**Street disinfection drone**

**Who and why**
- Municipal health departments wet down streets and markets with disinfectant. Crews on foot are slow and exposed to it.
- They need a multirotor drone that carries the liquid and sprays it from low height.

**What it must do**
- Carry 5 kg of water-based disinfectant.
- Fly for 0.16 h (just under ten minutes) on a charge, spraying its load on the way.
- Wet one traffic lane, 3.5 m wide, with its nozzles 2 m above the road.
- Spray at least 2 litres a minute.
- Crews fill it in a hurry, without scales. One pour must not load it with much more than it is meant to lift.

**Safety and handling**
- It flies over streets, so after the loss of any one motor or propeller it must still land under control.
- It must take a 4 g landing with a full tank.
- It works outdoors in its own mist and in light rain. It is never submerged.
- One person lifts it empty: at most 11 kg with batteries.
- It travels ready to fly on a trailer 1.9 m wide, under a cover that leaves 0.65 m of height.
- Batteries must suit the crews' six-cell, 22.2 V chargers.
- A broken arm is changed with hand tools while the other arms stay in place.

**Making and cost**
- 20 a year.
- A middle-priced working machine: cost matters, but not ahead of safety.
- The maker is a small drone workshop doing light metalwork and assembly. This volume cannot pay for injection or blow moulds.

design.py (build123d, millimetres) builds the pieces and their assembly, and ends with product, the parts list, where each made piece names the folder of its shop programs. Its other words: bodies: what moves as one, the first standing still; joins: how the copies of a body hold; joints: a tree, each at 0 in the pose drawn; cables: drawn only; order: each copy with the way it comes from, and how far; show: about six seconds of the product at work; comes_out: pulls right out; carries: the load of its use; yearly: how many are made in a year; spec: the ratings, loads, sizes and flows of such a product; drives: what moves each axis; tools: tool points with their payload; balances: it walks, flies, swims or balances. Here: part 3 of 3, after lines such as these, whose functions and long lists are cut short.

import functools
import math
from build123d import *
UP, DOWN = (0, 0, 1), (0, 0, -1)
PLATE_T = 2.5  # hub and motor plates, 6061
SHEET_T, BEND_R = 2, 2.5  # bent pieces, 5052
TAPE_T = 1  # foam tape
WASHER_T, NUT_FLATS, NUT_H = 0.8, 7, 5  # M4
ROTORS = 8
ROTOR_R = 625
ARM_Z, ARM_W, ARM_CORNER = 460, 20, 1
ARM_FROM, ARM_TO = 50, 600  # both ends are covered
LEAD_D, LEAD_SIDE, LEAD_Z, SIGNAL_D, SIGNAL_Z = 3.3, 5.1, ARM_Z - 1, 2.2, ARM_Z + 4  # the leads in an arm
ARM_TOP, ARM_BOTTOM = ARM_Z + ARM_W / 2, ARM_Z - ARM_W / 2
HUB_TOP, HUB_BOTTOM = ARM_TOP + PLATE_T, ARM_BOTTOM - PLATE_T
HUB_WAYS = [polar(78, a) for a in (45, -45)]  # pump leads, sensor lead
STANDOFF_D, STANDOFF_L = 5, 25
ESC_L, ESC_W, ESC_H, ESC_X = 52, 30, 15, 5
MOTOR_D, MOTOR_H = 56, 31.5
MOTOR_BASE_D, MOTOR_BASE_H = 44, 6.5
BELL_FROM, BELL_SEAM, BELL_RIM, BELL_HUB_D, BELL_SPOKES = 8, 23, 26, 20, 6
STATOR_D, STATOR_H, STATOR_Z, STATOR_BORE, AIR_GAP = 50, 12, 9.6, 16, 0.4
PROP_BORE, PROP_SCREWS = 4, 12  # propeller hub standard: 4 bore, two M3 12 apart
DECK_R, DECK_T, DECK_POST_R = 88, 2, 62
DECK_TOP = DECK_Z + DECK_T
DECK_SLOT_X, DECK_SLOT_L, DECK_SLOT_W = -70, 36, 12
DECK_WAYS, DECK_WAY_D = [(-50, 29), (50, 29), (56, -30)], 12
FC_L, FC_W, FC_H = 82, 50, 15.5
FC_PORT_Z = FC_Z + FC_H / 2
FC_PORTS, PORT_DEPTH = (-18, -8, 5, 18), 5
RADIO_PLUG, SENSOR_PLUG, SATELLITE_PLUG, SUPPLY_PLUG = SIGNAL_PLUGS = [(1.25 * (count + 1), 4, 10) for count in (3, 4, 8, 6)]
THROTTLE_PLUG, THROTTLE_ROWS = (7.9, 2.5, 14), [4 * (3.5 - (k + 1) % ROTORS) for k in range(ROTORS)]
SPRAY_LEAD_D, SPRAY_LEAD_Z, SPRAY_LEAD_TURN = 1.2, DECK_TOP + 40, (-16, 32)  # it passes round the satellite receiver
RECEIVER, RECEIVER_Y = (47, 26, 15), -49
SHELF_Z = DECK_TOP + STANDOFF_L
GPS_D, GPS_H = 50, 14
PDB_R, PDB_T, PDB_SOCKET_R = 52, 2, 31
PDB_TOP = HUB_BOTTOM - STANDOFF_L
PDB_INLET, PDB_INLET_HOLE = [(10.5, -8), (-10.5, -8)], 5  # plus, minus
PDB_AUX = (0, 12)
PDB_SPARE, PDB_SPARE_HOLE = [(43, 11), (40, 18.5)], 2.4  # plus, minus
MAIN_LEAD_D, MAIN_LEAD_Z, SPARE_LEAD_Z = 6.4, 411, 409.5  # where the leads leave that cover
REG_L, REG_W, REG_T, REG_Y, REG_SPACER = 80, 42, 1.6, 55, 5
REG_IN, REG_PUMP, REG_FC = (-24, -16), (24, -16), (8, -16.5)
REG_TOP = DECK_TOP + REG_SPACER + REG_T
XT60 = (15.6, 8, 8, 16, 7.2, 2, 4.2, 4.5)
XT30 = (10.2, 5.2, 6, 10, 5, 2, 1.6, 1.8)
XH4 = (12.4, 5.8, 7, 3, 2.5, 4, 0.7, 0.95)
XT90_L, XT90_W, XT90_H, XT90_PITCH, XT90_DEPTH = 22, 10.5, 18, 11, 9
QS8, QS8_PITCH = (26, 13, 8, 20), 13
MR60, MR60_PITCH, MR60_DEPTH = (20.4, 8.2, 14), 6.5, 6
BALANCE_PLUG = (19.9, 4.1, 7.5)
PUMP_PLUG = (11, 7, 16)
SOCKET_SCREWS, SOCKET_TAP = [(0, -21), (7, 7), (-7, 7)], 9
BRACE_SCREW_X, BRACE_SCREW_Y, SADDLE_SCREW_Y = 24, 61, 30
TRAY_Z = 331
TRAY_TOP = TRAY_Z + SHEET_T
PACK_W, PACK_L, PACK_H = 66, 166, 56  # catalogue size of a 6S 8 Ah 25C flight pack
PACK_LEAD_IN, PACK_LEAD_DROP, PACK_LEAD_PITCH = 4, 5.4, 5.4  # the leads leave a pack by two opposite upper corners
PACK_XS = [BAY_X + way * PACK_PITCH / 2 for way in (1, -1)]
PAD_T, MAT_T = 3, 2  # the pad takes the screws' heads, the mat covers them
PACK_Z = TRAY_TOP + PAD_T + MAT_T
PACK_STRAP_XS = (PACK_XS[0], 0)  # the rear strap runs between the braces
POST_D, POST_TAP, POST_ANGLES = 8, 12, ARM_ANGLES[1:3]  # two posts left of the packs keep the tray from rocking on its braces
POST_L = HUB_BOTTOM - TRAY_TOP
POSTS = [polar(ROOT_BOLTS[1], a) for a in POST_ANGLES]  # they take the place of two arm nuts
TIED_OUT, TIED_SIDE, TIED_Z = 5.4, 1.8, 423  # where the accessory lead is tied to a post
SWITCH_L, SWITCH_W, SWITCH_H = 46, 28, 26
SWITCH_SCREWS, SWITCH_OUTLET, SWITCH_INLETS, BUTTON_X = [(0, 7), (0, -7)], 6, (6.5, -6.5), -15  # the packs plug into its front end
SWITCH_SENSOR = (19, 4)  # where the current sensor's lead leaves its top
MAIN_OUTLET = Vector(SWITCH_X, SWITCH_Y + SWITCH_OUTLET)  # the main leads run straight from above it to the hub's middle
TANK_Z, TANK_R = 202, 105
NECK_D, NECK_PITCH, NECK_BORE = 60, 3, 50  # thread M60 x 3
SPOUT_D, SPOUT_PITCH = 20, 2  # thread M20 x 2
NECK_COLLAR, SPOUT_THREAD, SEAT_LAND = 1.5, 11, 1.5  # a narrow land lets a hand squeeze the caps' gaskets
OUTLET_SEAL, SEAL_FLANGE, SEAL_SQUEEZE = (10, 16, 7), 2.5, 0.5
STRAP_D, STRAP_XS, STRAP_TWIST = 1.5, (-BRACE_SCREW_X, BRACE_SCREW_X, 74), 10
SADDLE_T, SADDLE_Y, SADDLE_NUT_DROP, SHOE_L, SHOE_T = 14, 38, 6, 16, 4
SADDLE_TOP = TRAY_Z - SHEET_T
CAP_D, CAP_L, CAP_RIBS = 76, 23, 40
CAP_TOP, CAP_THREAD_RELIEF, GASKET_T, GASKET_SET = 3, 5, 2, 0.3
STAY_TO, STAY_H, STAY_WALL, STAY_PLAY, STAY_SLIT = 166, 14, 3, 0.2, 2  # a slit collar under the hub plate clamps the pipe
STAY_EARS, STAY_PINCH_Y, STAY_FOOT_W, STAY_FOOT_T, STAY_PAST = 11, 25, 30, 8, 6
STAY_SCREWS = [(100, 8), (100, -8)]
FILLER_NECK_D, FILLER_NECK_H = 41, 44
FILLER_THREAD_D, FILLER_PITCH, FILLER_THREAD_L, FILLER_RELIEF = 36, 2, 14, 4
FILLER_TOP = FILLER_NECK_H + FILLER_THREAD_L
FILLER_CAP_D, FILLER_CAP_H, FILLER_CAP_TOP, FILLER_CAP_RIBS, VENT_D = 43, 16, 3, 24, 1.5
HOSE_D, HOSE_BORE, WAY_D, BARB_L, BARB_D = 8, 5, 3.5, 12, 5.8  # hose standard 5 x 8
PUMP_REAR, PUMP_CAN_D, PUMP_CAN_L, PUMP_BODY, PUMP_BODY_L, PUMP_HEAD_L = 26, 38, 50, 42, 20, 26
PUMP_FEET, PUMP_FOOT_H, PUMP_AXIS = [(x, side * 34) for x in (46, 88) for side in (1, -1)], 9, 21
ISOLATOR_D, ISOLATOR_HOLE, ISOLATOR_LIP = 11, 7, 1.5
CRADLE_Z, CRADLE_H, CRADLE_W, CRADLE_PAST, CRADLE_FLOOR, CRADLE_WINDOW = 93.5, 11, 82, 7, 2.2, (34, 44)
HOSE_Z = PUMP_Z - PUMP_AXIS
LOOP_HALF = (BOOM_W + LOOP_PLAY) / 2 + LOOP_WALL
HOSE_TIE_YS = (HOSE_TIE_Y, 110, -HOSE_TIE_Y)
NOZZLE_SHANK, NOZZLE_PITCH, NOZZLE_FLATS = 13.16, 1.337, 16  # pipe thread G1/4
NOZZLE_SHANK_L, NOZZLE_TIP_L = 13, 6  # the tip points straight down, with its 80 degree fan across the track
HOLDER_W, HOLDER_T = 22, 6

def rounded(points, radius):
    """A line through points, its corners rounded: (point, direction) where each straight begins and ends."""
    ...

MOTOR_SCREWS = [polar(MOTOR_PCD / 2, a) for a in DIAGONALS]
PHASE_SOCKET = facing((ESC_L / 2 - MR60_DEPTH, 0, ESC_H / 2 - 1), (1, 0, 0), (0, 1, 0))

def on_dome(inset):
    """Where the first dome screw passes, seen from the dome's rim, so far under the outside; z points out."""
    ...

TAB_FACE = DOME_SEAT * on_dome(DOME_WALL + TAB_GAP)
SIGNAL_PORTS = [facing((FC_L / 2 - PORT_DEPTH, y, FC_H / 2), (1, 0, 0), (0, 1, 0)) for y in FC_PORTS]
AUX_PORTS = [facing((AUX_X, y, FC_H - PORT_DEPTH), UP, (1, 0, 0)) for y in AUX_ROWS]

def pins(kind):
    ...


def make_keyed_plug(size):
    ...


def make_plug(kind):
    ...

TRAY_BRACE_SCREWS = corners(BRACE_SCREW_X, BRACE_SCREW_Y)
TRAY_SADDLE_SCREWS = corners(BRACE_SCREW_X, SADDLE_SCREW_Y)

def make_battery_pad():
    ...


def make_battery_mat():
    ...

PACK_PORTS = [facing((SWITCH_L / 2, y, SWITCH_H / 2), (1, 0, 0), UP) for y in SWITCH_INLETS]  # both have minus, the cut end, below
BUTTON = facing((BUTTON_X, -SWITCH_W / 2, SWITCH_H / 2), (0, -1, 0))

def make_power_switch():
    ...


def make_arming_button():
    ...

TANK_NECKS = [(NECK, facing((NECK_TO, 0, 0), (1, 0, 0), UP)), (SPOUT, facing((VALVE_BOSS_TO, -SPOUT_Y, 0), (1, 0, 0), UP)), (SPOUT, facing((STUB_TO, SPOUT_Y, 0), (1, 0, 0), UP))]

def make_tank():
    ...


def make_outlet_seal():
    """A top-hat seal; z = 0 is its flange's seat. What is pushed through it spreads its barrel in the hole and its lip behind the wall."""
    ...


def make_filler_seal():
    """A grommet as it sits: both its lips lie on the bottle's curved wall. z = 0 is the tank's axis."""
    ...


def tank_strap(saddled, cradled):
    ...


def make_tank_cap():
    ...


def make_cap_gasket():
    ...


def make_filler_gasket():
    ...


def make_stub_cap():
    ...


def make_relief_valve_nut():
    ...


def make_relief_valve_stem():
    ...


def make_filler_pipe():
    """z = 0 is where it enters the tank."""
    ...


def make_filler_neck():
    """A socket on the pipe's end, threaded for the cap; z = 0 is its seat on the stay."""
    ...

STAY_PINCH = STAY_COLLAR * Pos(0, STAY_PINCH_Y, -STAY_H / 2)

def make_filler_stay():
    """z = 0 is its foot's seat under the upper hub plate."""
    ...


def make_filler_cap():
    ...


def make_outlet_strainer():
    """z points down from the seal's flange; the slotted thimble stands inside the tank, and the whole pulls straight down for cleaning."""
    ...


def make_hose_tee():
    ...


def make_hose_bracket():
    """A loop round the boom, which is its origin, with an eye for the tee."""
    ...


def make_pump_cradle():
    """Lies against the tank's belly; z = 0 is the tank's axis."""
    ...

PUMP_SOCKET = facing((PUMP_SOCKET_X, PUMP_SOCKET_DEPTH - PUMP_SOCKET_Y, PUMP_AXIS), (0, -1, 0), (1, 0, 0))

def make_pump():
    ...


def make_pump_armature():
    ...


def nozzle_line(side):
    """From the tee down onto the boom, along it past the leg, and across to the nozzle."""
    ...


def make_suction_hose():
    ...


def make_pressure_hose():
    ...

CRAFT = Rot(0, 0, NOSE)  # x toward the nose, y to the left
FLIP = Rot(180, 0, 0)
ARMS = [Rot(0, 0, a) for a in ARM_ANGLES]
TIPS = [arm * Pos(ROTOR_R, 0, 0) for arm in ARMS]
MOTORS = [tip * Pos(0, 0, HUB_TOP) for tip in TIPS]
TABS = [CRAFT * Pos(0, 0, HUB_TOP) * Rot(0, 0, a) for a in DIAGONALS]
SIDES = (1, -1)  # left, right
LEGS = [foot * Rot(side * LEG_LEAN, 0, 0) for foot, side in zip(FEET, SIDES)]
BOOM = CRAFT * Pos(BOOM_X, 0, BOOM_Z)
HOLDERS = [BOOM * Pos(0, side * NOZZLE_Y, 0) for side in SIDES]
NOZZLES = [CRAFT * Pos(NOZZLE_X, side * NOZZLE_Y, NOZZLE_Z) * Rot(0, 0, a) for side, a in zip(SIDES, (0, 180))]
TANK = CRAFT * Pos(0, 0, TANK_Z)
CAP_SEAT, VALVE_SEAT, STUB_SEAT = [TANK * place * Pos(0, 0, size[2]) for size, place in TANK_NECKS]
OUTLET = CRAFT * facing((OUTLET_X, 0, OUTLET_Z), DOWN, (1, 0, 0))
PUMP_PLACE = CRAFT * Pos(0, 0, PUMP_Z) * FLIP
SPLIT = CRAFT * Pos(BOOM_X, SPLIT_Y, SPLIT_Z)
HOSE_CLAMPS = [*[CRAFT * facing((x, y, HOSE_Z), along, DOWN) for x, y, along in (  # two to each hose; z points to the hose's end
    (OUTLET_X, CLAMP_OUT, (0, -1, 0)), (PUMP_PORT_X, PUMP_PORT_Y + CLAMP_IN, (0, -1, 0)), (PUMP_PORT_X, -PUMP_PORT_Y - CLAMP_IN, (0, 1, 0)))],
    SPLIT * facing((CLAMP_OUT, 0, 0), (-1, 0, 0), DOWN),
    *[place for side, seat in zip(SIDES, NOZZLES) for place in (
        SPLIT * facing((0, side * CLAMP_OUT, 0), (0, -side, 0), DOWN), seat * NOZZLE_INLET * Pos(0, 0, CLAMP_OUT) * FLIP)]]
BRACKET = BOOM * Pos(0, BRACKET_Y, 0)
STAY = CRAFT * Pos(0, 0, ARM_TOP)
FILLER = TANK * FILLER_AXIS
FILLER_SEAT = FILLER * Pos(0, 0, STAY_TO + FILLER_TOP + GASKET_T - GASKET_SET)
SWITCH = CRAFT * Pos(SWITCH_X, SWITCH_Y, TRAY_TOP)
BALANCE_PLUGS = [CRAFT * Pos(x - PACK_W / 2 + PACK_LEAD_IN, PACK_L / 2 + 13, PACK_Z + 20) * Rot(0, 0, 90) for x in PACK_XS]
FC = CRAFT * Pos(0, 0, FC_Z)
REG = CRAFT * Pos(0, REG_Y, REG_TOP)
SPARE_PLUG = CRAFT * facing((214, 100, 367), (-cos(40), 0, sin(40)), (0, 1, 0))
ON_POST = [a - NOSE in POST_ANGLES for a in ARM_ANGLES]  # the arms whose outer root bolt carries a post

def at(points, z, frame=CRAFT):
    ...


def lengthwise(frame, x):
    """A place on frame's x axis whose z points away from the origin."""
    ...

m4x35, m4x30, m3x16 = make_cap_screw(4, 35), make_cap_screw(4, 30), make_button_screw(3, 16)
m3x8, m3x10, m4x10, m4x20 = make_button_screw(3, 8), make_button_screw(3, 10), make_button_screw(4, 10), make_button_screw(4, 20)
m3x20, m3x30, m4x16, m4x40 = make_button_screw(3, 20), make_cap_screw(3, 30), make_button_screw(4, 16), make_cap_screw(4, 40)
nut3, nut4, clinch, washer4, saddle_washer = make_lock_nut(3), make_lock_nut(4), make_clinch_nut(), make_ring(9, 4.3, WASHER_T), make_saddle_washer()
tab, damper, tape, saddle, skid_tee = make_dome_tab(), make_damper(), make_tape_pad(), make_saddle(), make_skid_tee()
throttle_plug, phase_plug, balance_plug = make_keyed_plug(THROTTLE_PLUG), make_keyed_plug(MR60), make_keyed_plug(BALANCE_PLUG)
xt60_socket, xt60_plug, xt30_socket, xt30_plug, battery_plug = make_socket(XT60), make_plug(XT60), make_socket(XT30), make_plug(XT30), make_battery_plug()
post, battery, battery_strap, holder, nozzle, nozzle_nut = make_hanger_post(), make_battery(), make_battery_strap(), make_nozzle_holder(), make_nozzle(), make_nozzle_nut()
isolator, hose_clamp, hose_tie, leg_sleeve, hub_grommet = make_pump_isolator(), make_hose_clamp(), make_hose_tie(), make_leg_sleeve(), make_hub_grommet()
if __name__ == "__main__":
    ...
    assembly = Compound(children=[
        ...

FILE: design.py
        *[p * FLIP * nut4 for p in at(TRAY_BRACE_SCREWS, TRAY_Z - SHEET_T)],  # Tray nut
        CRAFT * Pos(0, 0, TRAY_TOP) * make_battery_pad(),  # Battery pad-1
        CRAFT * Pos(0, 0, TRAY_TOP + PAD_T) * make_battery_mat(),  # Battery mat-1
        *[CRAFT * Pos(x, 0, PACK_Z) * battery for x in PACK_XS],  # Battery
        *[CRAFT * Pos(x, 0, TRAY_Z) * battery_strap for x in PACK_STRAP_XS],  # Battery strap
        SWITCH * make_power_switch(),  # Power switch-1
        SWITCH * BUTTON * Pos(0, 0, -1.5) * make_arming_button(),  # Arming button-1
        *[p * FLIP * m3x8 for p in at(SWITCH_SCREWS, -SHEET_T, SWITCH)],  # Switch screw, thread lock
        SWITCH * Pos(0, SWITCH_OUTLET, SWITCH_H) * make_plug(QS8),  # Main plug-1
        *[SWITCH * p * battery_plug for p in PACK_PORTS],  # Battery plug
        *[p * balance_plug for p in BALANCE_PLUGS],  # Balance plug

        *[TANK * Rot(0, 0, a) * Pos(BRACE_SCREW_X, 0, 0) * saddle for a in (0, 180)],  # Saddle
        *[p * FLIP * nut4 for p in at(TRAY_SADDLE_SCREWS, SADDLE_TOP - SADDLE_NUT_DROP)],  # Saddle nut
        *[p * m4x16 for p in at(TRAY_SADDLE_SCREWS, TRAY_TOP)],  # Saddle screw
        TANK * make_tank(),  # Tank-1
        TANK * make_filler_seal(),  # Filler seal-1
        OUTLET * Pos(0, 0, -SEAL_FLANGE) * make_outlet_seal(),  # Outlet seal-1
        TANK * Pos(STRAP_XS[0], 0, 0) * tank_strap(True, False),  # Rear tank strap-1
        TANK * Pos(STRAP_XS[1], 0, 0) * tank_strap(True, True),  # Middle tank strap-1
        TANK * Pos(STRAP_XS[2], 0, 0) * tank_strap(False, True),  # Front tank strap-1
        CAP_SEAT * Pos(0, 0, GASKET_T - GASKET_SET) * make_tank_cap(),  # Tank cap-1
        CAP_SEAT * Pos(0, 0, GASKET_T - GASKET_SET) * make_cap_gasket(),  # Cap gasket-1
        VALVE_SEAT * make_relief_valve_nut(),  # Relief valve nut-1
        VALVE_SEAT * make_relief_valve_stem(),  # Relief valve stem-1
        STUB_SEAT * make_stub_cap(),  # Stub cap-1
        FILLER * make_filler_pipe(),  # Filler pipe-1
        FILLER * Pos(0, 0, STAY_TO) * make_filler_neck(),  # Filler neck-1
        STAY * make_filler_stay(),  # Filler stay-1
        *[p * m3x16 for p in at(STAY_SCREWS, PLATE_T, STAY)],  # Stay screw
        *[p * FLIP * nut3 for p in at(STAY_SCREWS, -STAY_FOOT_T, STAY)],  # Stay nut
        lengthwise(STAY * STAY_PINCH, STAY_EARS / 2) * m3x16,  # Pinch screw-1
        lengthwise(STAY * STAY_PINCH, -STAY_EARS / 2) * nut3,  # Pinch nut-1
        FILLER_SEAT * make_filler_cap(),  # Filler cap-1
        FILLER_SEAT * make_filler_gasket(),  # Filler gasket-1
        OUTLET * make_outlet_strainer(),  # Outlet strainer-1
        TANK * make_pump_cradle(),  # Pump cradle-1
        PUMP_PLACE * make_pump(),  # Pump-1
        PUMP_PLACE * make_pump_armature(),  # Pump armature-1
        PUMP_PLACE * PUMP_SOCKET * make_keyed_plug(PUMP_PLUG),  # Pump plug-1
        *[p * isolator for p in at(PUMP_FEET, 0, PUMP_PLACE)],  # Pump isolator
        *[p * washer4 for p in at(PUMP_FEET, PUMP_FOOT_H + ISOLATOR_LIP, PUMP_PLACE)],  # Pump washer
        *[p * m4x20 for p in at(PUMP_FEET, PUMP_FOOT_H + ISOLATOR_LIP + WASHER_T, PUMP_PLACE)],  # Pump screw
        *[p * nut4 for p in at(PUMP_FEET, CRADLE_Z + CRADLE_FLOOR)],  # Pump nut
        CRAFT * make_suction_hose(),  # Suction hose-1
        CRAFT * make_pressure_hose(),  # Pressure hose-1
        SPLIT * make_hose_tee(),  # Hose tee-1
        CRAFT * nozzle_line(1),  # Left nozzle hose-1
        CRAFT * nozzle_line(-1),  # Right nozzle hose-1
        *[p * hose_clamp for p in HOSE_CLAMPS],  # Hose clamp
        *[BOOM * Pos(0, y, 0) * hose_tie for y in HOSE_TIE_YS],  # Hose tie
        BRACKET * make_hose_bracket(),  # Hose bracket-1
        lengthwise(BRACKET, LOOP_HALF) * m3x20,  # Bracket screw-1
        lengthwise(BRACKET, -LOOP_HALF) * nut3,  # Bracket nut-1
        *[p * holder for p in HOLDERS],  # Nozzle holder
        *[p * Pos(0, 0, LOOP_HALF) * m3x20 for p in HOLDERS],  # Holder screw
        *[p * Pos(0, 0, -LOOP_HALF) * FLIP * nut3 for p in HOLDERS],  # Holder nut
        *[n * nozzle for n in NOZZLES],  # Nozzle
        *[n * Pos(0, 0, -HOLDER_T) * FLIP * nozzle_nut for n in NOZZLES],  # Nozzle nut
    ])


# ======== The product

def point(place, x=0, y=0, z=0):
    return list((place * Pos(x, y, z)).position)


def way(x, y, z, place=CRAFT):
    return list(Vector(point(place, x, y, z)) - place.position)


def cable(d, colour, points, place=CRAFT):
    marks = rounded([point(place, *p) for p in points], 3.3 * d)
    return {"d": d, "finish": f"{colour} silicone", "through": [["frame", list(p), list(v)] for p, v in marks]}


def in_craft(place, x=0, y=0, z=0):
    return point(CRAFT.inverse() * place, x, y, z)


POLES = ((1, "red"), (-1, "black"))
ESC_IN = ROTOR_R + ESC_X - ESC_L / 2
PHASE_OUT, PHASE_Z = ESC_X + PHASE_SOCKET.position.X + MR60[2], ARM_BOTTOM + TAPE_T + PHASE_SOCKET.position.Z
XT30_TOP = XT30[2] + XT30[3]


def arm_cables(k):
    """Power and throttle leads inside the arm, and the loop of phase leads at its tip."""
    arm, tip, pin = ARMS[k], TIPS[k], XT60[4] / 2
    leads = [cable(LEAD_D, colour, [(ESC_IN, pole * LEAD_SIDE, LEAD_Z), (ARM_FROM - 2, pole * LEAD_SIDE, LEAD_Z), (PDB_SOCKET_R, pole * pin, LEAD_Z),
                                    (PDB_SOCKET_R, pole * pin, PDB_TOP + XT60[2] + XT60[3])], arm) for pole, colour in POLES]
    rise = in_craft(arm, 39, LEAD_SIDE, HUB_TOP + 6.5 + 1.6 * k)
    row = THROTTLE_ROWS[k]
    leads.append(cable(SIGNAL_D, "white", [in_craft(arm, ESC_IN, LEAD_SIDE, SIGNAL_Z), (*rise[:2], SIGNAL_Z), rise, (DECK_SLOT_X, row, rise[2]),
                                           (DECK_SLOT_X, row, FC_PORT_Z), (PORT_DEPTH - FC_L / 2 - THROTTLE_PLUG[2], row, FC_PORT_Z)]))
    for j in (-1, 0, 1):
        y = MR60_PITCH * j
        leads.append(cable(2.8, "black", [(PHASE_OUT, y, PHASE_Z), (PHASE_OUT + 10, y, PHASE_Z), (PHASE_OUT + 10, y, HUB_BOTTOM - 13 + 3 * j),
                                          (3.5 * j, 36, HUB_BOTTOM - 9 + 3 * j), (3.5 * j, 36, HUB_TOP + 3.5), (3.5 * j, MOTOR_BASE_D / 2 - 0.3, HUB_TOP + 3.5)], tip))
    return leads


def pack_cables(k):
    """A pack's two leads to its plug in the switch, and its balance lead at the other end."""
    leads, corner, end, high = [], PACK_XS[k] + PACK_W / 2 - PACK_LEAD_IN, -PACK_L / 2, PACK_Z + PACK_H - PACK_LEAD_DROP
    for pole, colour in POLES:
        x, y, z = in_craft(SWITCH * PACK_PORTS[k], pole * XT90_PITCH / 2, 0, XT90_H)
        drop, top = x + 20.5 - 3 * pole, high - pole * PACK_LEAD_PITCH / 2
        outside = [(corner, y, top)] if k else []  # the rear pack's leads pass outside the main leads
        leads.append(cable(5.2, colour, [(corner, end, top), *outside, (drop, y, top), (drop, y, z), (x, y, z)]))
    x, y, z = in_craft(BALANCE_PLUGS[k], z=BALANCE_PLUG[2])
    return leads + [cable(3.5, "white", [(x, -end, high), (x, y, high), (x, y, z)])]


def power_cables():
    leads = pack_cables(0) + pack_cables(1)
    for (pole, colour), (x, y), spare in zip(POLES, PDB_INLET, PDB_SPARE):
        outlet, rise = [Vector(pole * QS8_PITCH / 2, 0, MAIN_LEAD_Z) + MAIN_OUTLET * share for share in (1, 0.25)]
        leads.append(cable(MAIN_LEAD_D, colour, [(outlet.X, outlet.Y, TRAY_TOP + SWITCH_H + QS8[3]), outlet, rise, (x, y, PDB_TOP - PDB_T)]))
        end, sag = [in_craft(SPARE_PLUG, pole * XT60[4] / 2, 0, z) for z in (XT60[3], 78)]
        tied, wide = (POSTS[0][0] + TIED_OUT, POSTS[0][1] + pole * TIED_SIDE), 68 + 2 * pole
        leads.append(cable(LEAD_D, colour, [(*spare, PDB_TOP - PDB_T), *[(*p, SPARE_LEAD_Z) for p in (spare, (wide, spare[1]), (wide, tied[1]), tied)],
                                            (*tied, 438), (108, end[1], 428), sag, end]))
        (ax, ay), (wx, wy), (ix, iy), (px, py), pin = PDB_AUX, DECK_WAYS[0], REG_IN, REG_PUMP, pole * XT30[4] / 2
        over = REG_TOP + XT30_TOP + 9 - pin / 2
        leads.append(cable(2.2, colour, [(ax + pin, ay, PDB_TOP + XT30_TOP), (ax + pin, ay, 484), (wx, wy + pin, 484), (wx, wy + pin, over),
                                         (ix + pin, REG_Y + iy, over), (ix + pin, REG_Y + iy, REG_TOP + XT30_TOP)]))
        (wx, wy), window, plug = DECK_WAYS[1], HUB_WAYS[0], in_craft(PUMP_PLACE * PUMP_SOCKET, z=PUMP_PLUG[2])
        leads.append(cable(2.2, colour, [(px + pin, REG_Y + py, REG_TOP + XT30_TOP), (px + pin, REG_Y + py, over), (wx + pin, wy, over), (wx + pin, wy, 484),
                                         *[(x + pin / 2, y, z) for x, y, z in ((*window, 484), (*window, 432), (98, 104, 400), (106, 122, 300), (98, 116, 165),
                                                                               (plug[0], 56, 92), (plug[0], 56, HOSE_Z), plug)]]))
    return leads


def signal_cables():
    radio, sensor, satellite, supply = [in_craft(FC * place, z=size[2]) for place, size in zip(SIGNAL_PORTS, SIGNAL_PLUGS)]
    gps_z, rx_z, over = SHELF_Z + DECK_T + TAPE_T + 4, DECK_TOP + 9, REG_TOP + 21
    window, (wx, wy), spray = HUB_WAYS[1], DECK_WAYS[2], in_craft(FC * AUX_PORTS[0], z=THROTTLE_PLUG[2])
    _, port, _, gate = [in_craft(REG * Pos(REG_FC), x, y, XH4[2] + XH4[3]) for x, y in pins(XH4)]  # the supply lead takes pins 1 to 3, the spray lead pin 4
    shunt = in_craft(SWITCH, *SWITCH_SENSOR, SWITCH_H)
    return [cable(2.2, "grey", [(RECEIVER[0] / 2, RECEIVER_Y, rx_z), (70, RECEIVER_Y, rx_z), (70, *radio[1:]), radio]),
            cable(2.2, "black", [(GPS_D / 2 - 0.7, satellite[1], gps_z), (57, satellite[1], gps_z), (57, *satellite[1:]), satellite]),
            cable(2.2, "grey", [port, (*port[:2], over), (62, supply[1], over + 2), (62, *supply[1:]), supply]),
            cable(SPRAY_LEAD_D, "yellow", [spray, *[(*p, SPRAY_LEAD_Z) for p in (spray[:2], SPRAY_LEAD_TURN, gate[:2])], gate]),
            cable(2, "black", [shunt, (*shunt[:2], 415), (*window, 428), (*window, 484), (wx, wy, 484), (wx, wy, 524),
                               (68, sensor[1], 529), (68, *sensor[1:]), sensor])]


def names(piece, count, k=0):
    """The k-th set of count copies of a piece."""
    return [f"{piece}-{k * count + n + 1}" for n in range(count)]


def one(piece, k=0):
    return f"{piece}-{k + 1}"


def put(copies, source=None, travel=40, **more):
    step = {"put": [copies] if isinstance(copies, str) else copies, **more}
    return {**step, "from": list(source), "travel": travel} if source else step


def outward(place, z=1):
    return way(0, 0, z, place)


def prop_name(k):
    return one("Propeller CW" if k % 2 else "Propeller CCW", k // 2)


def arm_steps(k):
    motor = [one(f"Motor {part}", k) for part in ("base", "stator", "winding", "rotor ring", "bell")] + names("Motor bearing", 2, k)
    return [
        {"group": f"motor head {k + 1}", "steps": [
            put(one("Motor plate", k)), put(names("Mount standoff", 4, k), DOWN), put(names("Upper mount screw, thread lock", 4, k), UP),
            put(motor, UP), put(names("Motor screw, thread lock", 4, k), DOWN)]},
        {"group": f"controller {k + 1}", "steps": [put(one("Controller plate", k)), put(one("Controller pad", k), UP), put(one("Speed controller", k), UP)]},
        {"group": f"arm {k + 1}", "steps": [
            put(one("Arm", k)), put(names("Crush sleeve", 4, k), UP), put(one("Arm grommet", k), way(1, 0, 0, ARMS[k])),
            put(f"@motor head {k + 1}", UP), put(f"@controller {k + 1}", DOWN), put(names("Lower mount screw, thread lock", 4, k), DOWN),
            put(names("Tip bolt", 2, k), UP, 45), put(names("Tip nut", 2, k), DOWN), put(one("Phase plug", k), way(1, 0, 0, ARMS[k]), 20)]}]


def root_steps(k):
    """An arm slides in between the hub plates, which hold it, and is bolted before the next one comes."""
    first = sum(2 - on_post for on_post in ON_POST[:k])
    bolts = range(first, first + 2 - ON_POST[k])
    steps = [put(f"@arm {k + 1}", way(1, 0, 0, ARMS[k]), 120), put([one("Root bolt", n) for n in bolts], UP, 45), put([one("Root nut", n) for n in bolts], DOWN)]
    return steps + [put(one("XT60 plug", k), UP, 60)]


def skid_steps(k):
    side = SIDES[k]
    return {"group": f"skid {k + 1}", "steps": [
        put(one("Skid tee", k)), put(one("Skid", k), AHEAD, 200), put(one("Tee bolt", 2 * k + 1), way(0, side, 0), 45), put(one("Tee nut", 2 * k + 1), way(0, -side, 0)),
        put(one("Skid sleeve", 2 * k), AHEAD, 100), put(one("Skid sleeve", 2 * k + 1), ASTERN, 100), put(one("Skid plug", 2 * k), AHEAD), put(one("Skid plug", 2 * k + 1), ASTERN)]}


def made(name, material, finish, **more):
    return {name: {"folder": name.lower().replace(" ", "_"), "material": material, "finish": finish, **more}}


def bought(name, what, finish, material, grams=None, **more):
    return {name: {"bought": what, "finish": finish, "material": material, **({"grams": grams} if grams else {}), **more}}


def standard(what, *pieces, finish="stainless steel"):
    return {name: {"bought": what, "finish": finish, "material": "stainless steel 304"} for name in pieces}


def thread(d, pitch, start, end, male=False):
    return {"male": male, "d": d, "pitch": pitch, "from": list(start), "to": list(end)}


def through_thread(d, pitch, length):
    return [thread(d, pitch, (0, 0, 0), (0, 0, length))]


def neck_thread(size, place):
    d, pitch, length, _ = size
    return thread(d, pitch, point(place, z=length), point(place, z=NECK_COLLAR + 1.5 * pitch), male=True)


AHEAD, ASTERN, PORT, STARBOARD = way(1, 0, 0), way(-1, 0, 0), way(0, 1, 0), way(0, -1, 0)
PLATE, SHEET, TUBE, BLACK = "aluminium 6061-T6", "aluminium 5052-H32", "aluminium 6063-T6", "#1c1b1e anodised aluminium"
GEAR_TUBE, GREY, YELLOW = "aluminium 6061-T6", "#8d8a8e anodised aluminium", "#d3ea1c plastic"
MOTOR = "brushless outrunner motor 5012, 24N28P, 360 rpm/V, 22.2 V, 620 W, sensorless"
PUMP = "diaphragm pump 12 V 30 W, 2.5 L/min, 4 bar, with suppressed motor and pressure switch"
SWITCH_UNIT = "anti-spark power switch 22.2 V 200 A with arming button, current sensor, QS8 socket and two XT90 sockets that it joins only within 0.2 V"
OUTPUT_PLUG = "keyed latching plug, 3 pins, 2.54 pitch"
BOTTLE = "garden pressure sprayer bottle 9 L, blow-moulded, UV-stabilised"
BOTTLE_CAP, FILLER_CAP = "ribbed screw cap M60 x 3 with EPDM gasket", "ribbed vented screw cap M36 x 2 with EPDM gasket"
VALVE = "pressure relief valve M20 x 2 with EPDM seal"
STRAP = dict(what="soft stainless steel tie wire 1.5, coated, 1,000 N", finish="#6f7d1c paint", material="stainless steel 316", flexible=True)
HOSE = dict(what="clear polyether polyurethane pressure hose 5 x 8, 10 bar", finish="#cfd6cc plastic", material="TPU", flexible=True, tube=HOSE_D)
HOSES = [f"{line} hose-1" for line in ("Suction", "Pressure", "Left nozzle", "Right nozzle")]
CONTROLLER_PLUGS = [f"{lead} plug-1" for lead in ("Radio", "Sensor", "Satellite", "Supply")]
SPOUT_NUT = [thread(SPOUT_D, SPOUT_PITCH, (0, 0, 0), (0, 0, -SPOUT_THREAD))]
PUMP_SHAFT = point(CRAFT, PUMP_REAR + PUMP_CAN_L / 2, 0, HOSE_Z)
ROTOR_NAMES = [f"rotor {k + 1}" for k in range(ROTORS)]


def spin(turns, yaw=0, pump=None):
    """Rotors 1, 3, 5 and 7 turn counter-clockwise, the others clockwise; yaw is half their difference."""
    move = {name: 360 * (turns * (-1) ** k + yaw) for k, name in enumerate(ROTOR_NAMES)}
    return move if pump is None else {**move, "pump shaft": 360 * pump}


product = {
    "name": "Octocopter disinfectant spraying drone",
    "yearly": 20,
    "pieces": {
        **made("Lower hub plate", PLATE, BLACK), **made("Upper hub plate", PLATE, BLACK), **made("Arm", TUBE, BLACK),
        **made("Crush sleeve", PLATE, "aluminium"), **made("Arm grommet", "rubber EPDM", "black rubber"), **made("Hub core", "PA12", "#1c1b1e plastic"),
        **made("Motor plate", PLATE, BLACK), **made("Controller plate", PLATE, BLACK), **made("Controller pad", "foam", "dark grey foam"),
        **made("Propeller cap", PLATE, "#9dbf9a anodised aluminium"),
        **made("Dome", "ASA", "#d9c09a plastic"), **made("Dome tab", SHEET, "aluminium"), **made("Dome gasket", "foam", "black foam"),
        **made("Deck", "phenolic laminate", "#3a2a20 plastic"), **made("Antenna shelf", "phenolic laminate", "#3a2a20 plastic"),
        **made("Damper", "foam", "#3f7fd0 foam"), **made("Tape pad", "foam", "dark grey foam"),
        **made("Distribution board", "FR4", "black plastic"), **made("Regulator board", "FR4", "green plastic"),
        **made("Board cover", "PA12", "#1c1b1e plastic"), **made("Cover gasket", "foam", "black foam"),
        **made("Leg socket", PLATE, BLACK, threads=[thread(4, 0.7, (x, y, 0), (x, y, -SOCKET_TAP)) for x, y in SOCKET_SCREWS]),
        **made("Leg", GEAR_TUBE, GREY), **made("Leg sleeve", PLATE, "aluminium"), **made("Skid", GEAR_TUBE, "aluminium"), **made("Spray boom", GEAR_TUBE, "#d9d5cf anodised aluminium"),
        **made("Skid tee", "PA12", "#26252b plastic"), **made("Skid sleeve", "foam", "black foam"),
        **made("Brace", SHEET, BLACK), **made("Battery tray", SHEET, BLACK), **made("Battery pad", "foam", "black foam"), **made("Battery mat", "foam", "black foam"),
        **made("Hanger post", PLATE, BLACK, threads=[thread(4, 0.7, (0, 0, 0), (0, 0, POST_TAP)), thread(4, 0.7, (0, 0, POST_L), (0, 0, POST_L - POST_TAP))]),
        **made("Saddle", "PETG", "black plastic"),
        **made("Filler pipe", "PVC", "#1b1c1e plastic"), **made("Filler stay", "PA12", "#1c1b1e plastic"),
        **made("Filler neck", "PVC", "#1b1c1e plastic",
               threads=[thread(FILLER_THREAD_D, FILLER_PITCH, (0, 0, FILLER_TOP), (0, 0, FILLER_NECK_H + FILLER_RELIEF), male=True)]),
        **made("Pump cradle", "PA12", "#1c1b1e plastic"), **made("Hose bracket", "PETG", "black plastic"), **made("Nozzle holder", "PA12", "#3a3835 plastic"),

        **bought("Motor base", MOTOR, BLACK, PLATE, 20, threads=[thread(3, 0.5, (x, y, 0), (x, y, MOTOR_BASE_H)) for x, y in MOTOR_SCREWS]),
        **bought("Motor stator", MOTOR, "#3d6b3a paint", "electrical steel NO20", 74),
        **bought("Motor winding", MOTOR, "copper", "copper", 36),
        **bought("Motor bearing", MOTOR, "steel", "bearing steel 100Cr6", 1.5),
        **bought("Motor rotor ring", MOTOR, "#202019 paint", "mild steel S235", 38),
        **bought("Motor bell", MOTOR, "#4d5c33 anodised aluminium", PLATE, 18,
                 threads=[thread(3, 0.5, (0, side * PROP_SCREWS / 2, MOTOR_H), (0, side * PROP_SCREWS / 2, BELL_SEAM + 1)) for side in SIDES]),
        **bought("Propeller CCW", "carbon fibre propeller 17 x 5.8 inch, counter-clockwise", "#55545e plastic", "carbon fibre", 31),
        **bought("Propeller CW", "carbon fibre propeller 17 x 5.8 inch, clockwise", "#55545e plastic", "carbon fibre", 31),
        **bought("Speed controller", "brushless speed controller 40 A 22.2 V, potted, with heat sink and MR60 socket", "#221c2a plastic", PLATE, 36),
        **bought("Flight controller", "flight controller 5 V 2 W with gyro, accelerometer, barometer, 8 motor outputs and 6 auxiliary PWM outputs of 3.3 V",
                 "#2b2b2e plastic", "ABS", 38),
        **bought("Radio receiver", "radio receiver 2.4 GHz 5 V, 6 channels", "#39393d plastic", "ABS", 15),
        **bought("Satellite receiver", "satellite receiver 5 V with compass", "black plastic", "ABS", 28),
        **bought("Battery", "lithium polymer battery 6S 22.2 V 8 Ah 25C with balance lead, 166 x 66 x 56", "#1d211f plastic", "PVC", 1100),
        **bought("Battery strap", "hook-and-loop strap 15 x 600 with buckle", "black fabric", "fabric", 7, flexible=True),
        **bought("Power switch", SWITCH_UNIT, "#241f26 plastic", "PA6-GF30", 75, threads=[thread(3, 0.5, (x, y, 0), (x, y, 7)) for x, y in SWITCH_SCREWS]),
        **bought("Arming button", SWITCH_UNIT, "chrome", "stainless steel 304", 3),
        **bought("Battery plug", "XT90 plug 90 A", "black plastic", "PA6", 8),
        **bought("Main plug", "QS8 plug 110 A, 300 A peak", "black plastic", "PA6", 16), **bought("Balance plug", "JST XH plug, 7 pins", "white plastic", "PA6", 1),
        **bought("Phase plug", "MR60 plug, 3 poles, 60 A", "black plastic", "PA6", 4), **bought("Pump plug", "sealed latching plug, 2 pins, 10 A", "black plastic", "PA6", 2),
        **bought("XT60 socket", "XT60 board socket 60 A", "#f0b416 plastic", "PA6", 3.5), **bought("XT60 plug", "XT60 plug 60 A", "#f0b416 plastic", "PA6", 4),
        **bought("Accessory plug", "XT60 plug 60 A", "#f09a16 plastic", "PA6", 4),
        **bought("XT30 socket", "XT30 board socket 30 A, female", "#f0b416 plastic", "PA6", 1), **bought("XT30 plug", "XT30 plug 30 A, male", "#f0b416 plastic", "PA6", 1),
        **bought("XT30 inlet", "XT30 board socket 30 A, male", "#f0b416 plastic", "PA6", 1), **bought("XT30 feed plug", "XT30 plug 30 A, female", "#f0b416 plastic", "PA6", 1),
        **bought("XH socket", "JST XH board socket, 4 pins, 3 A", "white plastic", "PA6", 0.5), **bought("XH plug", "JST XH plug, 4 pins, 3 A", "white plastic", "PA6", 0.5),
        **bought("Radio plug", "JST GH plug, 3 pins", "white plastic", "PA6", 0.2), **bought("Sensor plug", "JST GH plug, 4 pins", "white plastic", "PA6", 0.2),
        **bought("Satellite plug", "JST GH plug, 8 pins", "white plastic", "PA6", 0.4), **bought("Supply plug", "JST GH plug, 6 pins", "white plastic", "PA6", 0.3),
        **bought("Throttle plug", OUTPUT_PLUG, "black plastic", "PA6", 0.5), **bought("Spray plug", OUTPUT_PLUG, "black plastic", "PA6", 0.5),
        **bought("Mount standoff", "round standoff M3 x 20, tapped through", "aluminium", PLATE, threads=through_thread(3, 0.5, ARM_W)),
        **bought("Standoff", "round standoff M3 x 25, tapped through", BLACK, PLATE, threads=through_thread(3, 0.5, STANDOFF_L)),
        **bought("Hub grommet", "slit push-in rubber grommet for a 12 hole in 2.5 sheet, 5 bore", "black rubber", "rubber EPDM"),
        **bought("Lead tie", "nylon cable tie 2.5 x 100", "black plastic", "PA6", flexible=True),
        **bought("Hose tie", "nylon cable tie 2.5 x 100, UV-stabilised", "white plastic", "PA6", flexible=True),
        **bought("Board spacer", "nylon spacer 3.2 x 6 x 5", "white plastic", "PA6"),
        **bought("Skid plug", "ribbed rubber tube plug for 16 x 1.5", "black rubber", "rubber EPDM"),
        **bought("Saddle washer", "saddle washer M4 for 18 tube", GREY, PLATE),
        **bought("Tank", BOTTLE, YELLOW, "HDPE", threads=[neck_thread(*neck) for neck in TANK_NECKS]),
        **bought("Tank cap", BOTTLE_CAP, "#c9cfa8 plastic", "PP", threads=[thread(NECK_D, NECK_PITCH, (0, 0, CAP_TOP - CAP_L), (0, 0, -CAP_THREAD_RELIEF))]),
        **bought("Filler cap", FILLER_CAP, "black plastic", "PP", threads=[thread(FILLER_THREAD_D, FILLER_PITCH, (0, 0, FILLER_CAP_TOP - FILLER_CAP_H), (0, 0, -FILLER_RELIEF))]),
        **bought("Cap gasket", BOTTLE_CAP, "black rubber", "rubber EPDM"), **bought("Filler gasket", FILLER_CAP, "black rubber", "rubber EPDM"),
        **bought("Filler seal", "rubber pipe grommet for 36 pipe in a 2.5 wall", "black rubber", "rubber EPDM"), **bought("Outlet seal", "top-hat tank seal, 10 bore", "black rubber", "rubber EPDM"),
        **bought("Front tank strap", **STRAP), **bought("Middle tank strap", **STRAP), **bought("Rear tank strap", **STRAP),
        **bought("Relief valve nut", VALVE, "#1746c8 plastic", "PP", threads=SPOUT_NUT), **bought("Relief valve stem", VALVE, "#ee6a45 plastic", "PP"),
        **bought("Stub cap", "blanking cap M20 x 2 with EPDM seal", "#2c2fa0 plastic", "PP", threads=SPOUT_NUT),
        **bought("Outlet strainer", "push-in tank outlet elbow with 50 mesh strainer, for a 10 seal", "black plastic", "PP"),
        **bought("Pump", PUMP, "#1a1a28 plastic", "PP-GF30", 150), **bought("Pump armature", PUMP, "steel", "mild steel S235", 50),
        **bought("Pump isolator", "rubber mounting grommet M4 for a 7 hole", "black rubber", "rubber EPDM"),
        **bought("Suction hose", **HOSE), **bought("Pressure hose", **HOSE), **bought("Left nozzle hose", **HOSE), **bought("Right nozzle hose", **HOSE),
        **bought("Hose tee", "barbed hose tee 5 mm", "white plastic", "PP"), **bought("Hose clamp", "stepless ear clamp 7 to 8.7", "stainless steel", "stainless steel 304"),
        **bought("Nozzle", "flat-fan spray nozzle 80-03 in an elbow body with anti-drip valve, G1/4", "white plastic", "PP",
                 threads=[thread(NOZZLE_SHANK, NOZZLE_PITCH, (0, 0, 0), (0, 0, -NOZZLE_SHANK_L), male=True)]),
        **bought("Nozzle nut", "plastic back nut G1/4", "white plastic", "PP", threads=through_thread(NOZZLE_SHANK, NOZZLE_PITCH, 5)),

        **standard("ISO4762 M4x35", "Root bolt", "Post bolt, thread lock", "Leg bolt", "Tee bolt"), **standard("ISO4762 M4x30", "Tip bolt", "Brace bolt"),
        **standard("ISO4762 M4x40", "Boom bolt"), **standard("ISO4762 M3x30", "Core screw, thread lock"), **standard("ISO7089 M4", "Pump washer"),
        **standard("ISO10511 M4", "Root nut", "Tip nut", "Leg nut", "Tee nut", "Boom nut", "Brace nut", "Tray nut", "Saddle nut", "Pump nut"),
        **standard("ISO7380 M4x10", "Socket screw, thread lock", "Post screw, thread lock", "Tray screw"),
        **standard("ISO7380 M4x16", "Saddle screw"), **standard("ISO7380 M4x20", "Pump screw"),
        **standard("ISO7380 M3x8", "Upper mount screw, thread lock", "Lower mount screw, thread lock", "Motor screw, thread lock", "Dome screw, nylon patch",
                   "Upper standoff screw, thread lock", "Lower standoff screw, thread lock", "Switch screw, thread lock"),
        **standard("ISO7380 M3x10", "Tab screw", "Cover screw, nylon patch"),
        **standard("ISO7380 M3x16", "Propeller screw, thread lock", "Board screw", "Stay screw", "Pinch screw"), **standard("ISO7380 M3x20", "Bracket screw", "Holder screw"),
        **standard("ISO10511 M3", "Tab nut", "Board nut", "Stay nut", "Pinch nut", "Bracket nut", "Holder nut"), **standard("CLINCH M3", "Tab clinch nut"),
        "Dome washer": {"bought": "NYLON M3"},
    },
    # The tank's cap, relief valve and stub cap unscrew for cleaning; they stay shut in use and count as frame
    "bodies": {
        "frame": ["Lower hub plate-1"],
        **{name: [one("Motor bell", k), one("Motor rotor ring", k), prop_name(k), one("Propeller cap", k), *names("Propeller screw, thread lock", 2, k)]
           for k, name in enumerate(ROTOR_NAMES)},
        "pump shaft": ["Pump armature-1"],
        "filler cap": ["Filler cap-1", "Filler gasket-1"],
    },
    "joins": [
        *[[one("Arm grommet", k), one("Arm", k), "press"] for k in range(ROTORS)],
        # Controller pads, dampers, tape pads, the battery pad and the gaskets of dome and cover are self-adhesive foam, with no glue of their own
        ["Dome gasket-1", "Upper hub plate-1", "glue"], ["Cover gasket-1", "Lower hub plate-1", "glue"],
        *[[one("Controller pad", k), one(piece, k), "glue"] for k in range(ROTORS) for piece in ("Controller plate", "Speed controller")],
        *[[one("XT60 socket", k), "Distribution board-1", "solder"] for k in range(ROTORS)],
        *[[one("XT60 plug", k), one("XT60 socket", k), "press"] for k in range(ROTORS)],
        ["XT30 socket-1", "Distribution board-1", "solder"], *[[socket, "Regulator board-1", "solder"] for socket in ("XT30 socket-2", "XT30 inlet-1", "XH socket-1")],
        *[[one("XT30 plug", k), one("XT30 socket", k), "press"] for k in range(2)], ["XT30 feed plug-1", "XT30 inlet-1", "press"], ["XH plug-1", "XH socket-1", "press"],
        *[[plug, "Flight controller-1", "press"] for plug in CONTROLLER_PLUGS + names("Throttle plug", ROTORS) + ["Spray plug-1"]],
        *[[one("Phase plug", k), one("Speed controller", k), "press"] for k in range(ROTORS)],
        *[[one("Battery plug", k), "Power switch-1", "press"] for k in range(2)], ["Main plug-1", "Power switch-1", "press"], ["Pump plug-1", "Pump-1", "press"],
        *[[damper, piece, "glue"] for damper in names("Damper", 4) for piece in ("Deck-1", "Flight controller-1")],
        ["Tape pad-1", "Deck-1", "glue"], ["Tape pad-1", "Radio receiver-1", "glue"], ["Tape pad-2", "Antenna shelf-1", "glue"], ["Tape pad-2", "Satellite receiver-1", "glue"],
        *[[one("Tab clinch nut", k), one("Dome tab", k), "press"] for k in range(4)],
        *[[one("Skid sleeve", k), one("Skid", k // 2), "glue"] for k in range(4)], *[[one("Skid plug", k), one("Skid", k // 2), "press"] for k in range(4)],
        ["Battery pad-1", "Battery tray-1", "glue"], ["Battery mat-1", "Battery pad-1", "rests"], ["Lead tie-1", "Hanger post-1", "tie"],
        # The battery straps are drawn tight through their buckles and closed by hook and loop, not knotted
        *[[one("Battery strap", k), piece, "tie"] for k in range(2) for piece in (one("Battery", k), "Battery tray-1")],
        *[[f"{place} tank strap-1", "Tank-1", "tie"] for place in ("Front", "Middle", "Rear")],

        ["Middle tank strap-1", "Saddle-1", "tie"], ["Rear tank strap-1", "Saddle-2", "tie"], *[[f"{place} tank strap-1", "Pump cradle-1", "tie"] for place in ("Front", "Middle")],
        ["Filler seal-1", "Tank-1", "press"], ["Filler pipe-1", "Filler seal-1", "press"], ["Outlet seal-1", "Tank-1", "press"], ["Outlet strainer-1", "Outlet seal-1", "press"],
        ["Filler neck-1", "Filler pipe-1", "glue"],  # PVC solvent cement
        ["Filler stay-1", "Filler pipe-1", "clamp"],
        *[[tie, piece, "tie"] for tie, line in zip(names("Hose tie", 3), (HOSES[2], HOSES[2], HOSES[3])) for piece in (line, "Spray boom-1")],
        *[[line, end, "press"] for line, ends in zip(HOSES, (("Outlet strainer-1", "Pump-1"), ("Pump-1", "Hose tee-1"), ("Hose tee-1", "Nozzle-1"), ("Hose tee-1", "Nozzle-2"))) for end in ends],
        *[[clamp, line, "clamp"] for k, line in enumerate(HOSES) for clamp in names("Hose clamp", 2, k)],
    ],
    "joints": [
        *[{"name": name, "type": "hinge", "on": "frame", "moves": name, "at": point(m, z=STATOR_Z), "axis": list(UP)} for name, m in zip(ROTOR_NAMES, MOTORS)],
        {"name": "pump shaft", "type": "hinge", "on": "frame", "moves": "pump shaft", "at": PUMP_SHAFT, "axis": AHEAD},
        {"name": "filler cap", "type": "screw", "on": "frame", "moves": "filler cap", "at": point(FILLER_SEAT), "axis": outward(FILLER), "pitch": FILLER_PITCH,
         "range": [0, 2160], "comes_out": True},
    ],
    # At 14.4 kg a rotor hovers with 17.7 N, 5,000 rpm and 0.36 N m; at 6,800 rpm it gives 32 N for 0.65 N m, and all eight 1.8 times the weight
    "drives": [
        *[{"joint": name, "by": [one("Motor stator", k), one("Motor rotor ring", k)], "rated": 0.42, "peak": 0.7, "speed": 40800} for k, name in enumerate(ROTOR_NAMES)],
        {"joint": "pump shaft", "by": ["Pump-1", "Pump armature-1"], "rated": 0.06, "peak": 0.1, "speed": 18000},
    ],
    "tools": [{"on": "Tank-1", "at": point(TANK, z=-TANK_R), "payload_kg": 5}],
    "balances": True,
    # Rails
    #   22.2 V, 84 A in hover, 200 A peak: two 8 Ah packs, 10 AWG and XT90 each, to the power switch; 8 AWG and QS8 on to the distribution board.
    #   The switch joins the packs only if their voltages are within 0.2 V, and then stays closed until its button is pressed.
    #   As on other multirotors this rail has no fuse and the packs no cut-off, which would drop the craft: they are balance-charged and flown as a pair,
    #   and the flight controller watches their voltage and current. The regulator board's feed and the accessory lead each have 15 A on the distribution board.
    #   12 V, 5 A: converter U2 on the regulator board, behind a 5 A fuse of its own; 18 AWG and XT30 from the distribution board.
    #   5 V, 1.5 A: converter U1, behind its own 3 A fuse, a diode and a capacitor that bridge a short in the pump's branch;
    #   the supply lead takes 5 V, ground and the pack voltage from pins 1 to 3 of the XH plug to the flight controller's power port; the controller feeds both receivers.
    # Loads and inputs
    #   Rotor motors, 25 A peak each: 40 A speed controller, three 16 AWG phase leads and MR60; 14 AWG and XT60 through the arm; a throttle pair with its own plug.
    #   They commutate without sensors and brake electrically, so there are no encoder or brake leads.
    #   Pump, 2.5 A rated and 4.2 A peak: transistor switch on the regulator board, which the flight controller ramps up; from rest, U2 limits the current pulse by pulse
    #   and does not shut down. 18 AWG, XT30 and a sealed plug at the pump.
    #   Spray command: radio channel 6 sets the flight controller's auxiliary output 1, 3.3 V with a duty of 0 to 100%. The spray plug and its own 26 AWG lead take it
    #   to pin 4 of the XH plug, and so to the transistor's gate; it returns through the supply lead's ground.
    #   Radio receiver, satellite receiver, current sensor: one lead each to the flight controller's front sockets.
    #   Arming button: opens the power switch, which cuts all drives. Accessory lead: 14 AWG from the distribution board, tied to a post, its end hanging free.
    "cables": [lead for k in range(ROTORS) for lead in arm_cables(k)] + power_cables() + signal_cables(),
    "order": [
        # Each speed controller's leads pass the bare arm with their plugs on, before sleeves and grommet go in; the main and accessory leads are led through
        # the board's cover and soldered on the bench; the other leads are laid as their ends go in
        *[step for k in range(ROTORS) for step in arm_steps(k)],
        {"group": "distribution", "steps": [put("Distribution board-1"), put(names("XT60 socket", 8) + ["XT30 socket-1"], UP), put("Board cover-1", DOWN, 60),
                                            put(names("Standoff", 10)[6:], UP), put(names("Cover screw, nylon patch", 4), DOWN)]},
        {"group": "hub top", "steps": [
            put("Upper hub plate-1"), put(names("Hub grommet", 2, 1), UP, 10), put(names("Standoff", 4), UP), put(names("Lower standoff screw, thread lock", 4), DOWN),
            put("Dome gasket-1", UP),
            *[step for k in range(4) for step in (
                {"group": f"tab {k + 1}", "steps": [put(one("Dome tab", k)), put(one("Tab clinch nut", k), outward(TABS[k] * TAB_FACE, -1), 8)]}, put(f"@tab {k + 1}", UP))],
            put(names("Tab screw", 4), UP), put(names("Tab nut", 4), DOWN), put("Filler stay-1", DOWN), put(names("Stay screw", 2), UP), put(names("Stay nut", 2), DOWN)]},
        {"group": "regulator", "steps": [put("Regulator board-1"), put(["XT30 inlet-1", "XT30 socket-2", "XH socket-1"], UP)]},
        {"group": "avionics", "steps": [
            put("Deck-1"), put(names("Board spacer", 4), UP), put("@regulator", UP), put(names("Board screw", 4), UP), put(names("Board nut", 4), DOWN),
            put(names("Standoff", 2, 2), UP), put(names("Lower standoff screw, thread lock", 2, 2), DOWN),
            put(names("Damper", 4) + ["Tape pad-1"], UP), put(["Flight controller-1", "Radio receiver-1"], UP),
            put("Antenna shelf-1", UP), put(names("Upper standoff screw, thread lock", 2, 2), UP), put("Tape pad-2", UP), put("Satellite receiver-1", UP)]},
        {"group": "front saddle", "steps": [put("Saddle-1"), put(["Saddle nut-1", "Saddle nut-4"], AHEAD, 30)]},
        {"group": "rear saddle", "steps": [put("Saddle-2"), put(["Saddle nut-2", "Saddle nut-3"], ASTERN, 30)]},
        {"group": "tray", "steps": [
            put("Battery tray-1"), put(["Power switch-1", "Arming button-1"], UP), put(names("Switch screw, thread lock", 2), DOWN),
            put(names("Brace", 2), DOWN), put(names("Tray screw", 4), UP), put(names("Tray nut", 4), DOWN),
            put("@front saddle", DOWN), put("@rear saddle", DOWN), put(names("Saddle screw", 4), UP), put("Battery pad-1", UP), put("Battery mat-1", UP)]},
        {"group": "tank", "steps": [
            put("Tank-1"), put("Filler seal-1", outward(FILLER)), put("Outlet seal-1", DOWN), put("Outlet strainer-1", DOWN),
            put(["Tank cap-1", "Cap gasket-1"], AHEAD), put(["Relief valve nut-1", "Relief valve stem-1"], AHEAD), put("Stub cap-1", AHEAD)]},
        {"group": "filler", "steps": [put("Filler pipe-1"), put("Filler neck-1", outward(FILLER))]},
        {"group": "pump", "steps": [put(["Pump-1", "Pump armature-1"]), put(names("Pump isolator", 4), DOWN, 15)]},
        {"group": "cradle", "steps": [
            put("Pump cradle-1"), put(names("Pump nut", 4), UP), put("@pump", DOWN), put(names("Pump washer", 4), DOWN), put(names("Pump screw", 4), DOWN)]},
        {"group": "boom", "steps": [
            put("Spray boom-1"), put("Hose bracket-1", STARBOARD, 340), put("Bracket screw-1", AHEAD), put("Bracket nut-1", ASTERN), put("Hose tee-1", STARBOARD, 40),
            put("Nozzle holder-1", PORT, 90), put("Nozzle holder-2", STARBOARD, 90), put(names("Holder screw", 2), UP), put(names("Holder nut", 2), DOWN),
            put(names("Nozzle", 2), UP), put(names("Nozzle nut", 2), DOWN)]},
        *[skid_steps(k) for k in range(2)],

        put("Lower hub plate-1"), put(names("Hub grommet", 2), UP, 10), put("Cover gasket-1", DOWN), put(names("Leg socket", 2), DOWN), put(names("Socket screw, thread lock", 6), UP),
        put("Hub core-1", UP), put("@hub top", UP), put("@distribution", DOWN, 80), put(names("Core screw, thread lock", 4), UP),
        *[step for k in range(ROTORS) for step in root_steps(k)], put("XT30 plug-1", UP, 60),
        *[put(one("Leg", k), outward(LEGS[k], -1)) for k in range(2)], put(names("Leg bolt", 2), AHEAD), put(names("Leg nut", 2), ASTERN),
        put(names("Post bolt, thread lock", 2), UP, 45), put(names("Hanger post", 2), DOWN),
        put("@tray", DOWN, 400), put(names("Post screw, thread lock", 2), DOWN), put("Main plug-1", path=[[0, 0, 10], way(0, 100, 0)]),
        *[put(names("Leg sleeve", 2, k), outward(LEGS[k], -1), 25) for k in range(2)], put(names("Brace bolt", 4), AHEAD), put(names("Brace nut", 4), ASTERN),
        put("@tank", DOWN, 400), put("Rear tank strap-1", in_place="tied"), put("@cradle", DOWN), put(["Middle tank strap-1", "Front tank strap-1"], in_place="tied"),
        put("@filler", outward(FILLER), 330), put("Pinch screw-1", way(1, 0, 0, FILLER), 25), put("Pinch nut-1", way(-1, 0, 0, FILLER), 8),
        put(["Filler cap-1", "Filler gasket-1"], outward(FILLER)),
        *[step for k, side in enumerate(SIDES) for step in (
            put(f"@skid {k + 1}", outward(LEGS[k], -1)), put(one("Tee bolt", 2 * k), way(0, side, 0, LEGS[k]), 45), put(one("Tee nut", 2 * k), way(0, -side, 0, LEGS[k]), 15))],
        put(names("Saddle washer", 2), AHEAD, 15), put("@boom", path=[way(4, 0, 0), [0, 0, -40], way(200, 0, 0)]), put(names("Boom bolt", 2), AHEAD, 45),
        put(names("Saddle washer", 2, 1), ASTERN, 10), put(names("Boom nut", 2), ASTERN, 8),
        # All four hoses are bent by hand and pushed on their barbs one end at a time; none goes on rigid
        put(HOSES[0], PORT, 20), put(HOSES[1:], in_place="threaded"),
        *[put(names("Hose clamp", 2, k), along=line) for k, line in enumerate(HOSES)], put(names("Hose tie", 3), in_place="tied"), put("Pump plug-1", PORT, 20),
        put("@avionics", UP, 60), put(names("Upper standoff screw, thread lock", 4), UP),
        put(["XT30 feed plug-1", "XT30 plug-2", "XH plug-1", "Spray plug-1"], UP), put(CONTROLLER_PLUGS, AHEAD, 20), put(names("Throttle plug", ROTORS), ASTERN, 20),
        put("Accessory plug-1", outward(SPARE_PLUG, -1)), put("Lead tie-1", in_place="tied"),
        *[put(one("Battery", k), path=[[0, 0, 5], way(-250, 0, 0)]) for k in range(2)], put(names("Battery strap", 2), in_place="tied"),
        *[put(one("Battery plug", k), path=[way(12, 0, 0), way(0, -60, 0)]) for k in range(2)], put(names("Balance plug", 2), PORT, 200),
        put("Dome-1", UP, 100), *[put(one(piece, k), outward(TABS[k] * on_dome(0)), 12) for k in range(4) for piece in ("Dome washer", "Dome screw, nylon patch")],
        put([prop_name(k) for k in range(ROTORS)], UP), put(names("Propeller cap", 8), UP), put(names("Propeller screw, thread lock", 16), UP),
    ],
    "show": [
        {"move": {"filler cap": 2160}, "seconds": 0.8}, {"move": {"filler cap": 0}, "seconds": 0.8},
        {"move": spin(2), "seconds": 1.5},
        {"move": spin(8, pump=5), "seconds": 2, "steady": True},
        {"move": spin(13, yaw=1, pump=9), "seconds": 1.5, "steady": True},
    ],
    "carries": [{"on": ["Tank-1"], "newtons": 50}],
    "spec": {
        "grams": 8100,
        "volts": 22.2, "watts": 1800, "run_hours": 0.16, "use": "vehicle, outdoor, wet", "rpm": 5000,
        "loads": [*[{"on": one("Motor plate", k), "newtons": 32, "way": list(UP), "at": point(MOTORS[k])} for k in (0, 1)],
                  {"on": "Tank-1", "newtons": 240, "way": list(DOWN), "at": point(TANK, z=-TANK_R)}],  # full thrust; the filled tank in a 4 g landing
        # Only the line after the pump sees pressure, 4 bar at its cut-off; the vented tank and the suction hose see none
        "flows": [{"of": "water", "bar": 4, "in": point(OUTLET, z=-5), "out": point(nozzle, z=-NOZZLE_SHANK_L), "bore": 3} for nozzle in NOZZLES],
    },
}
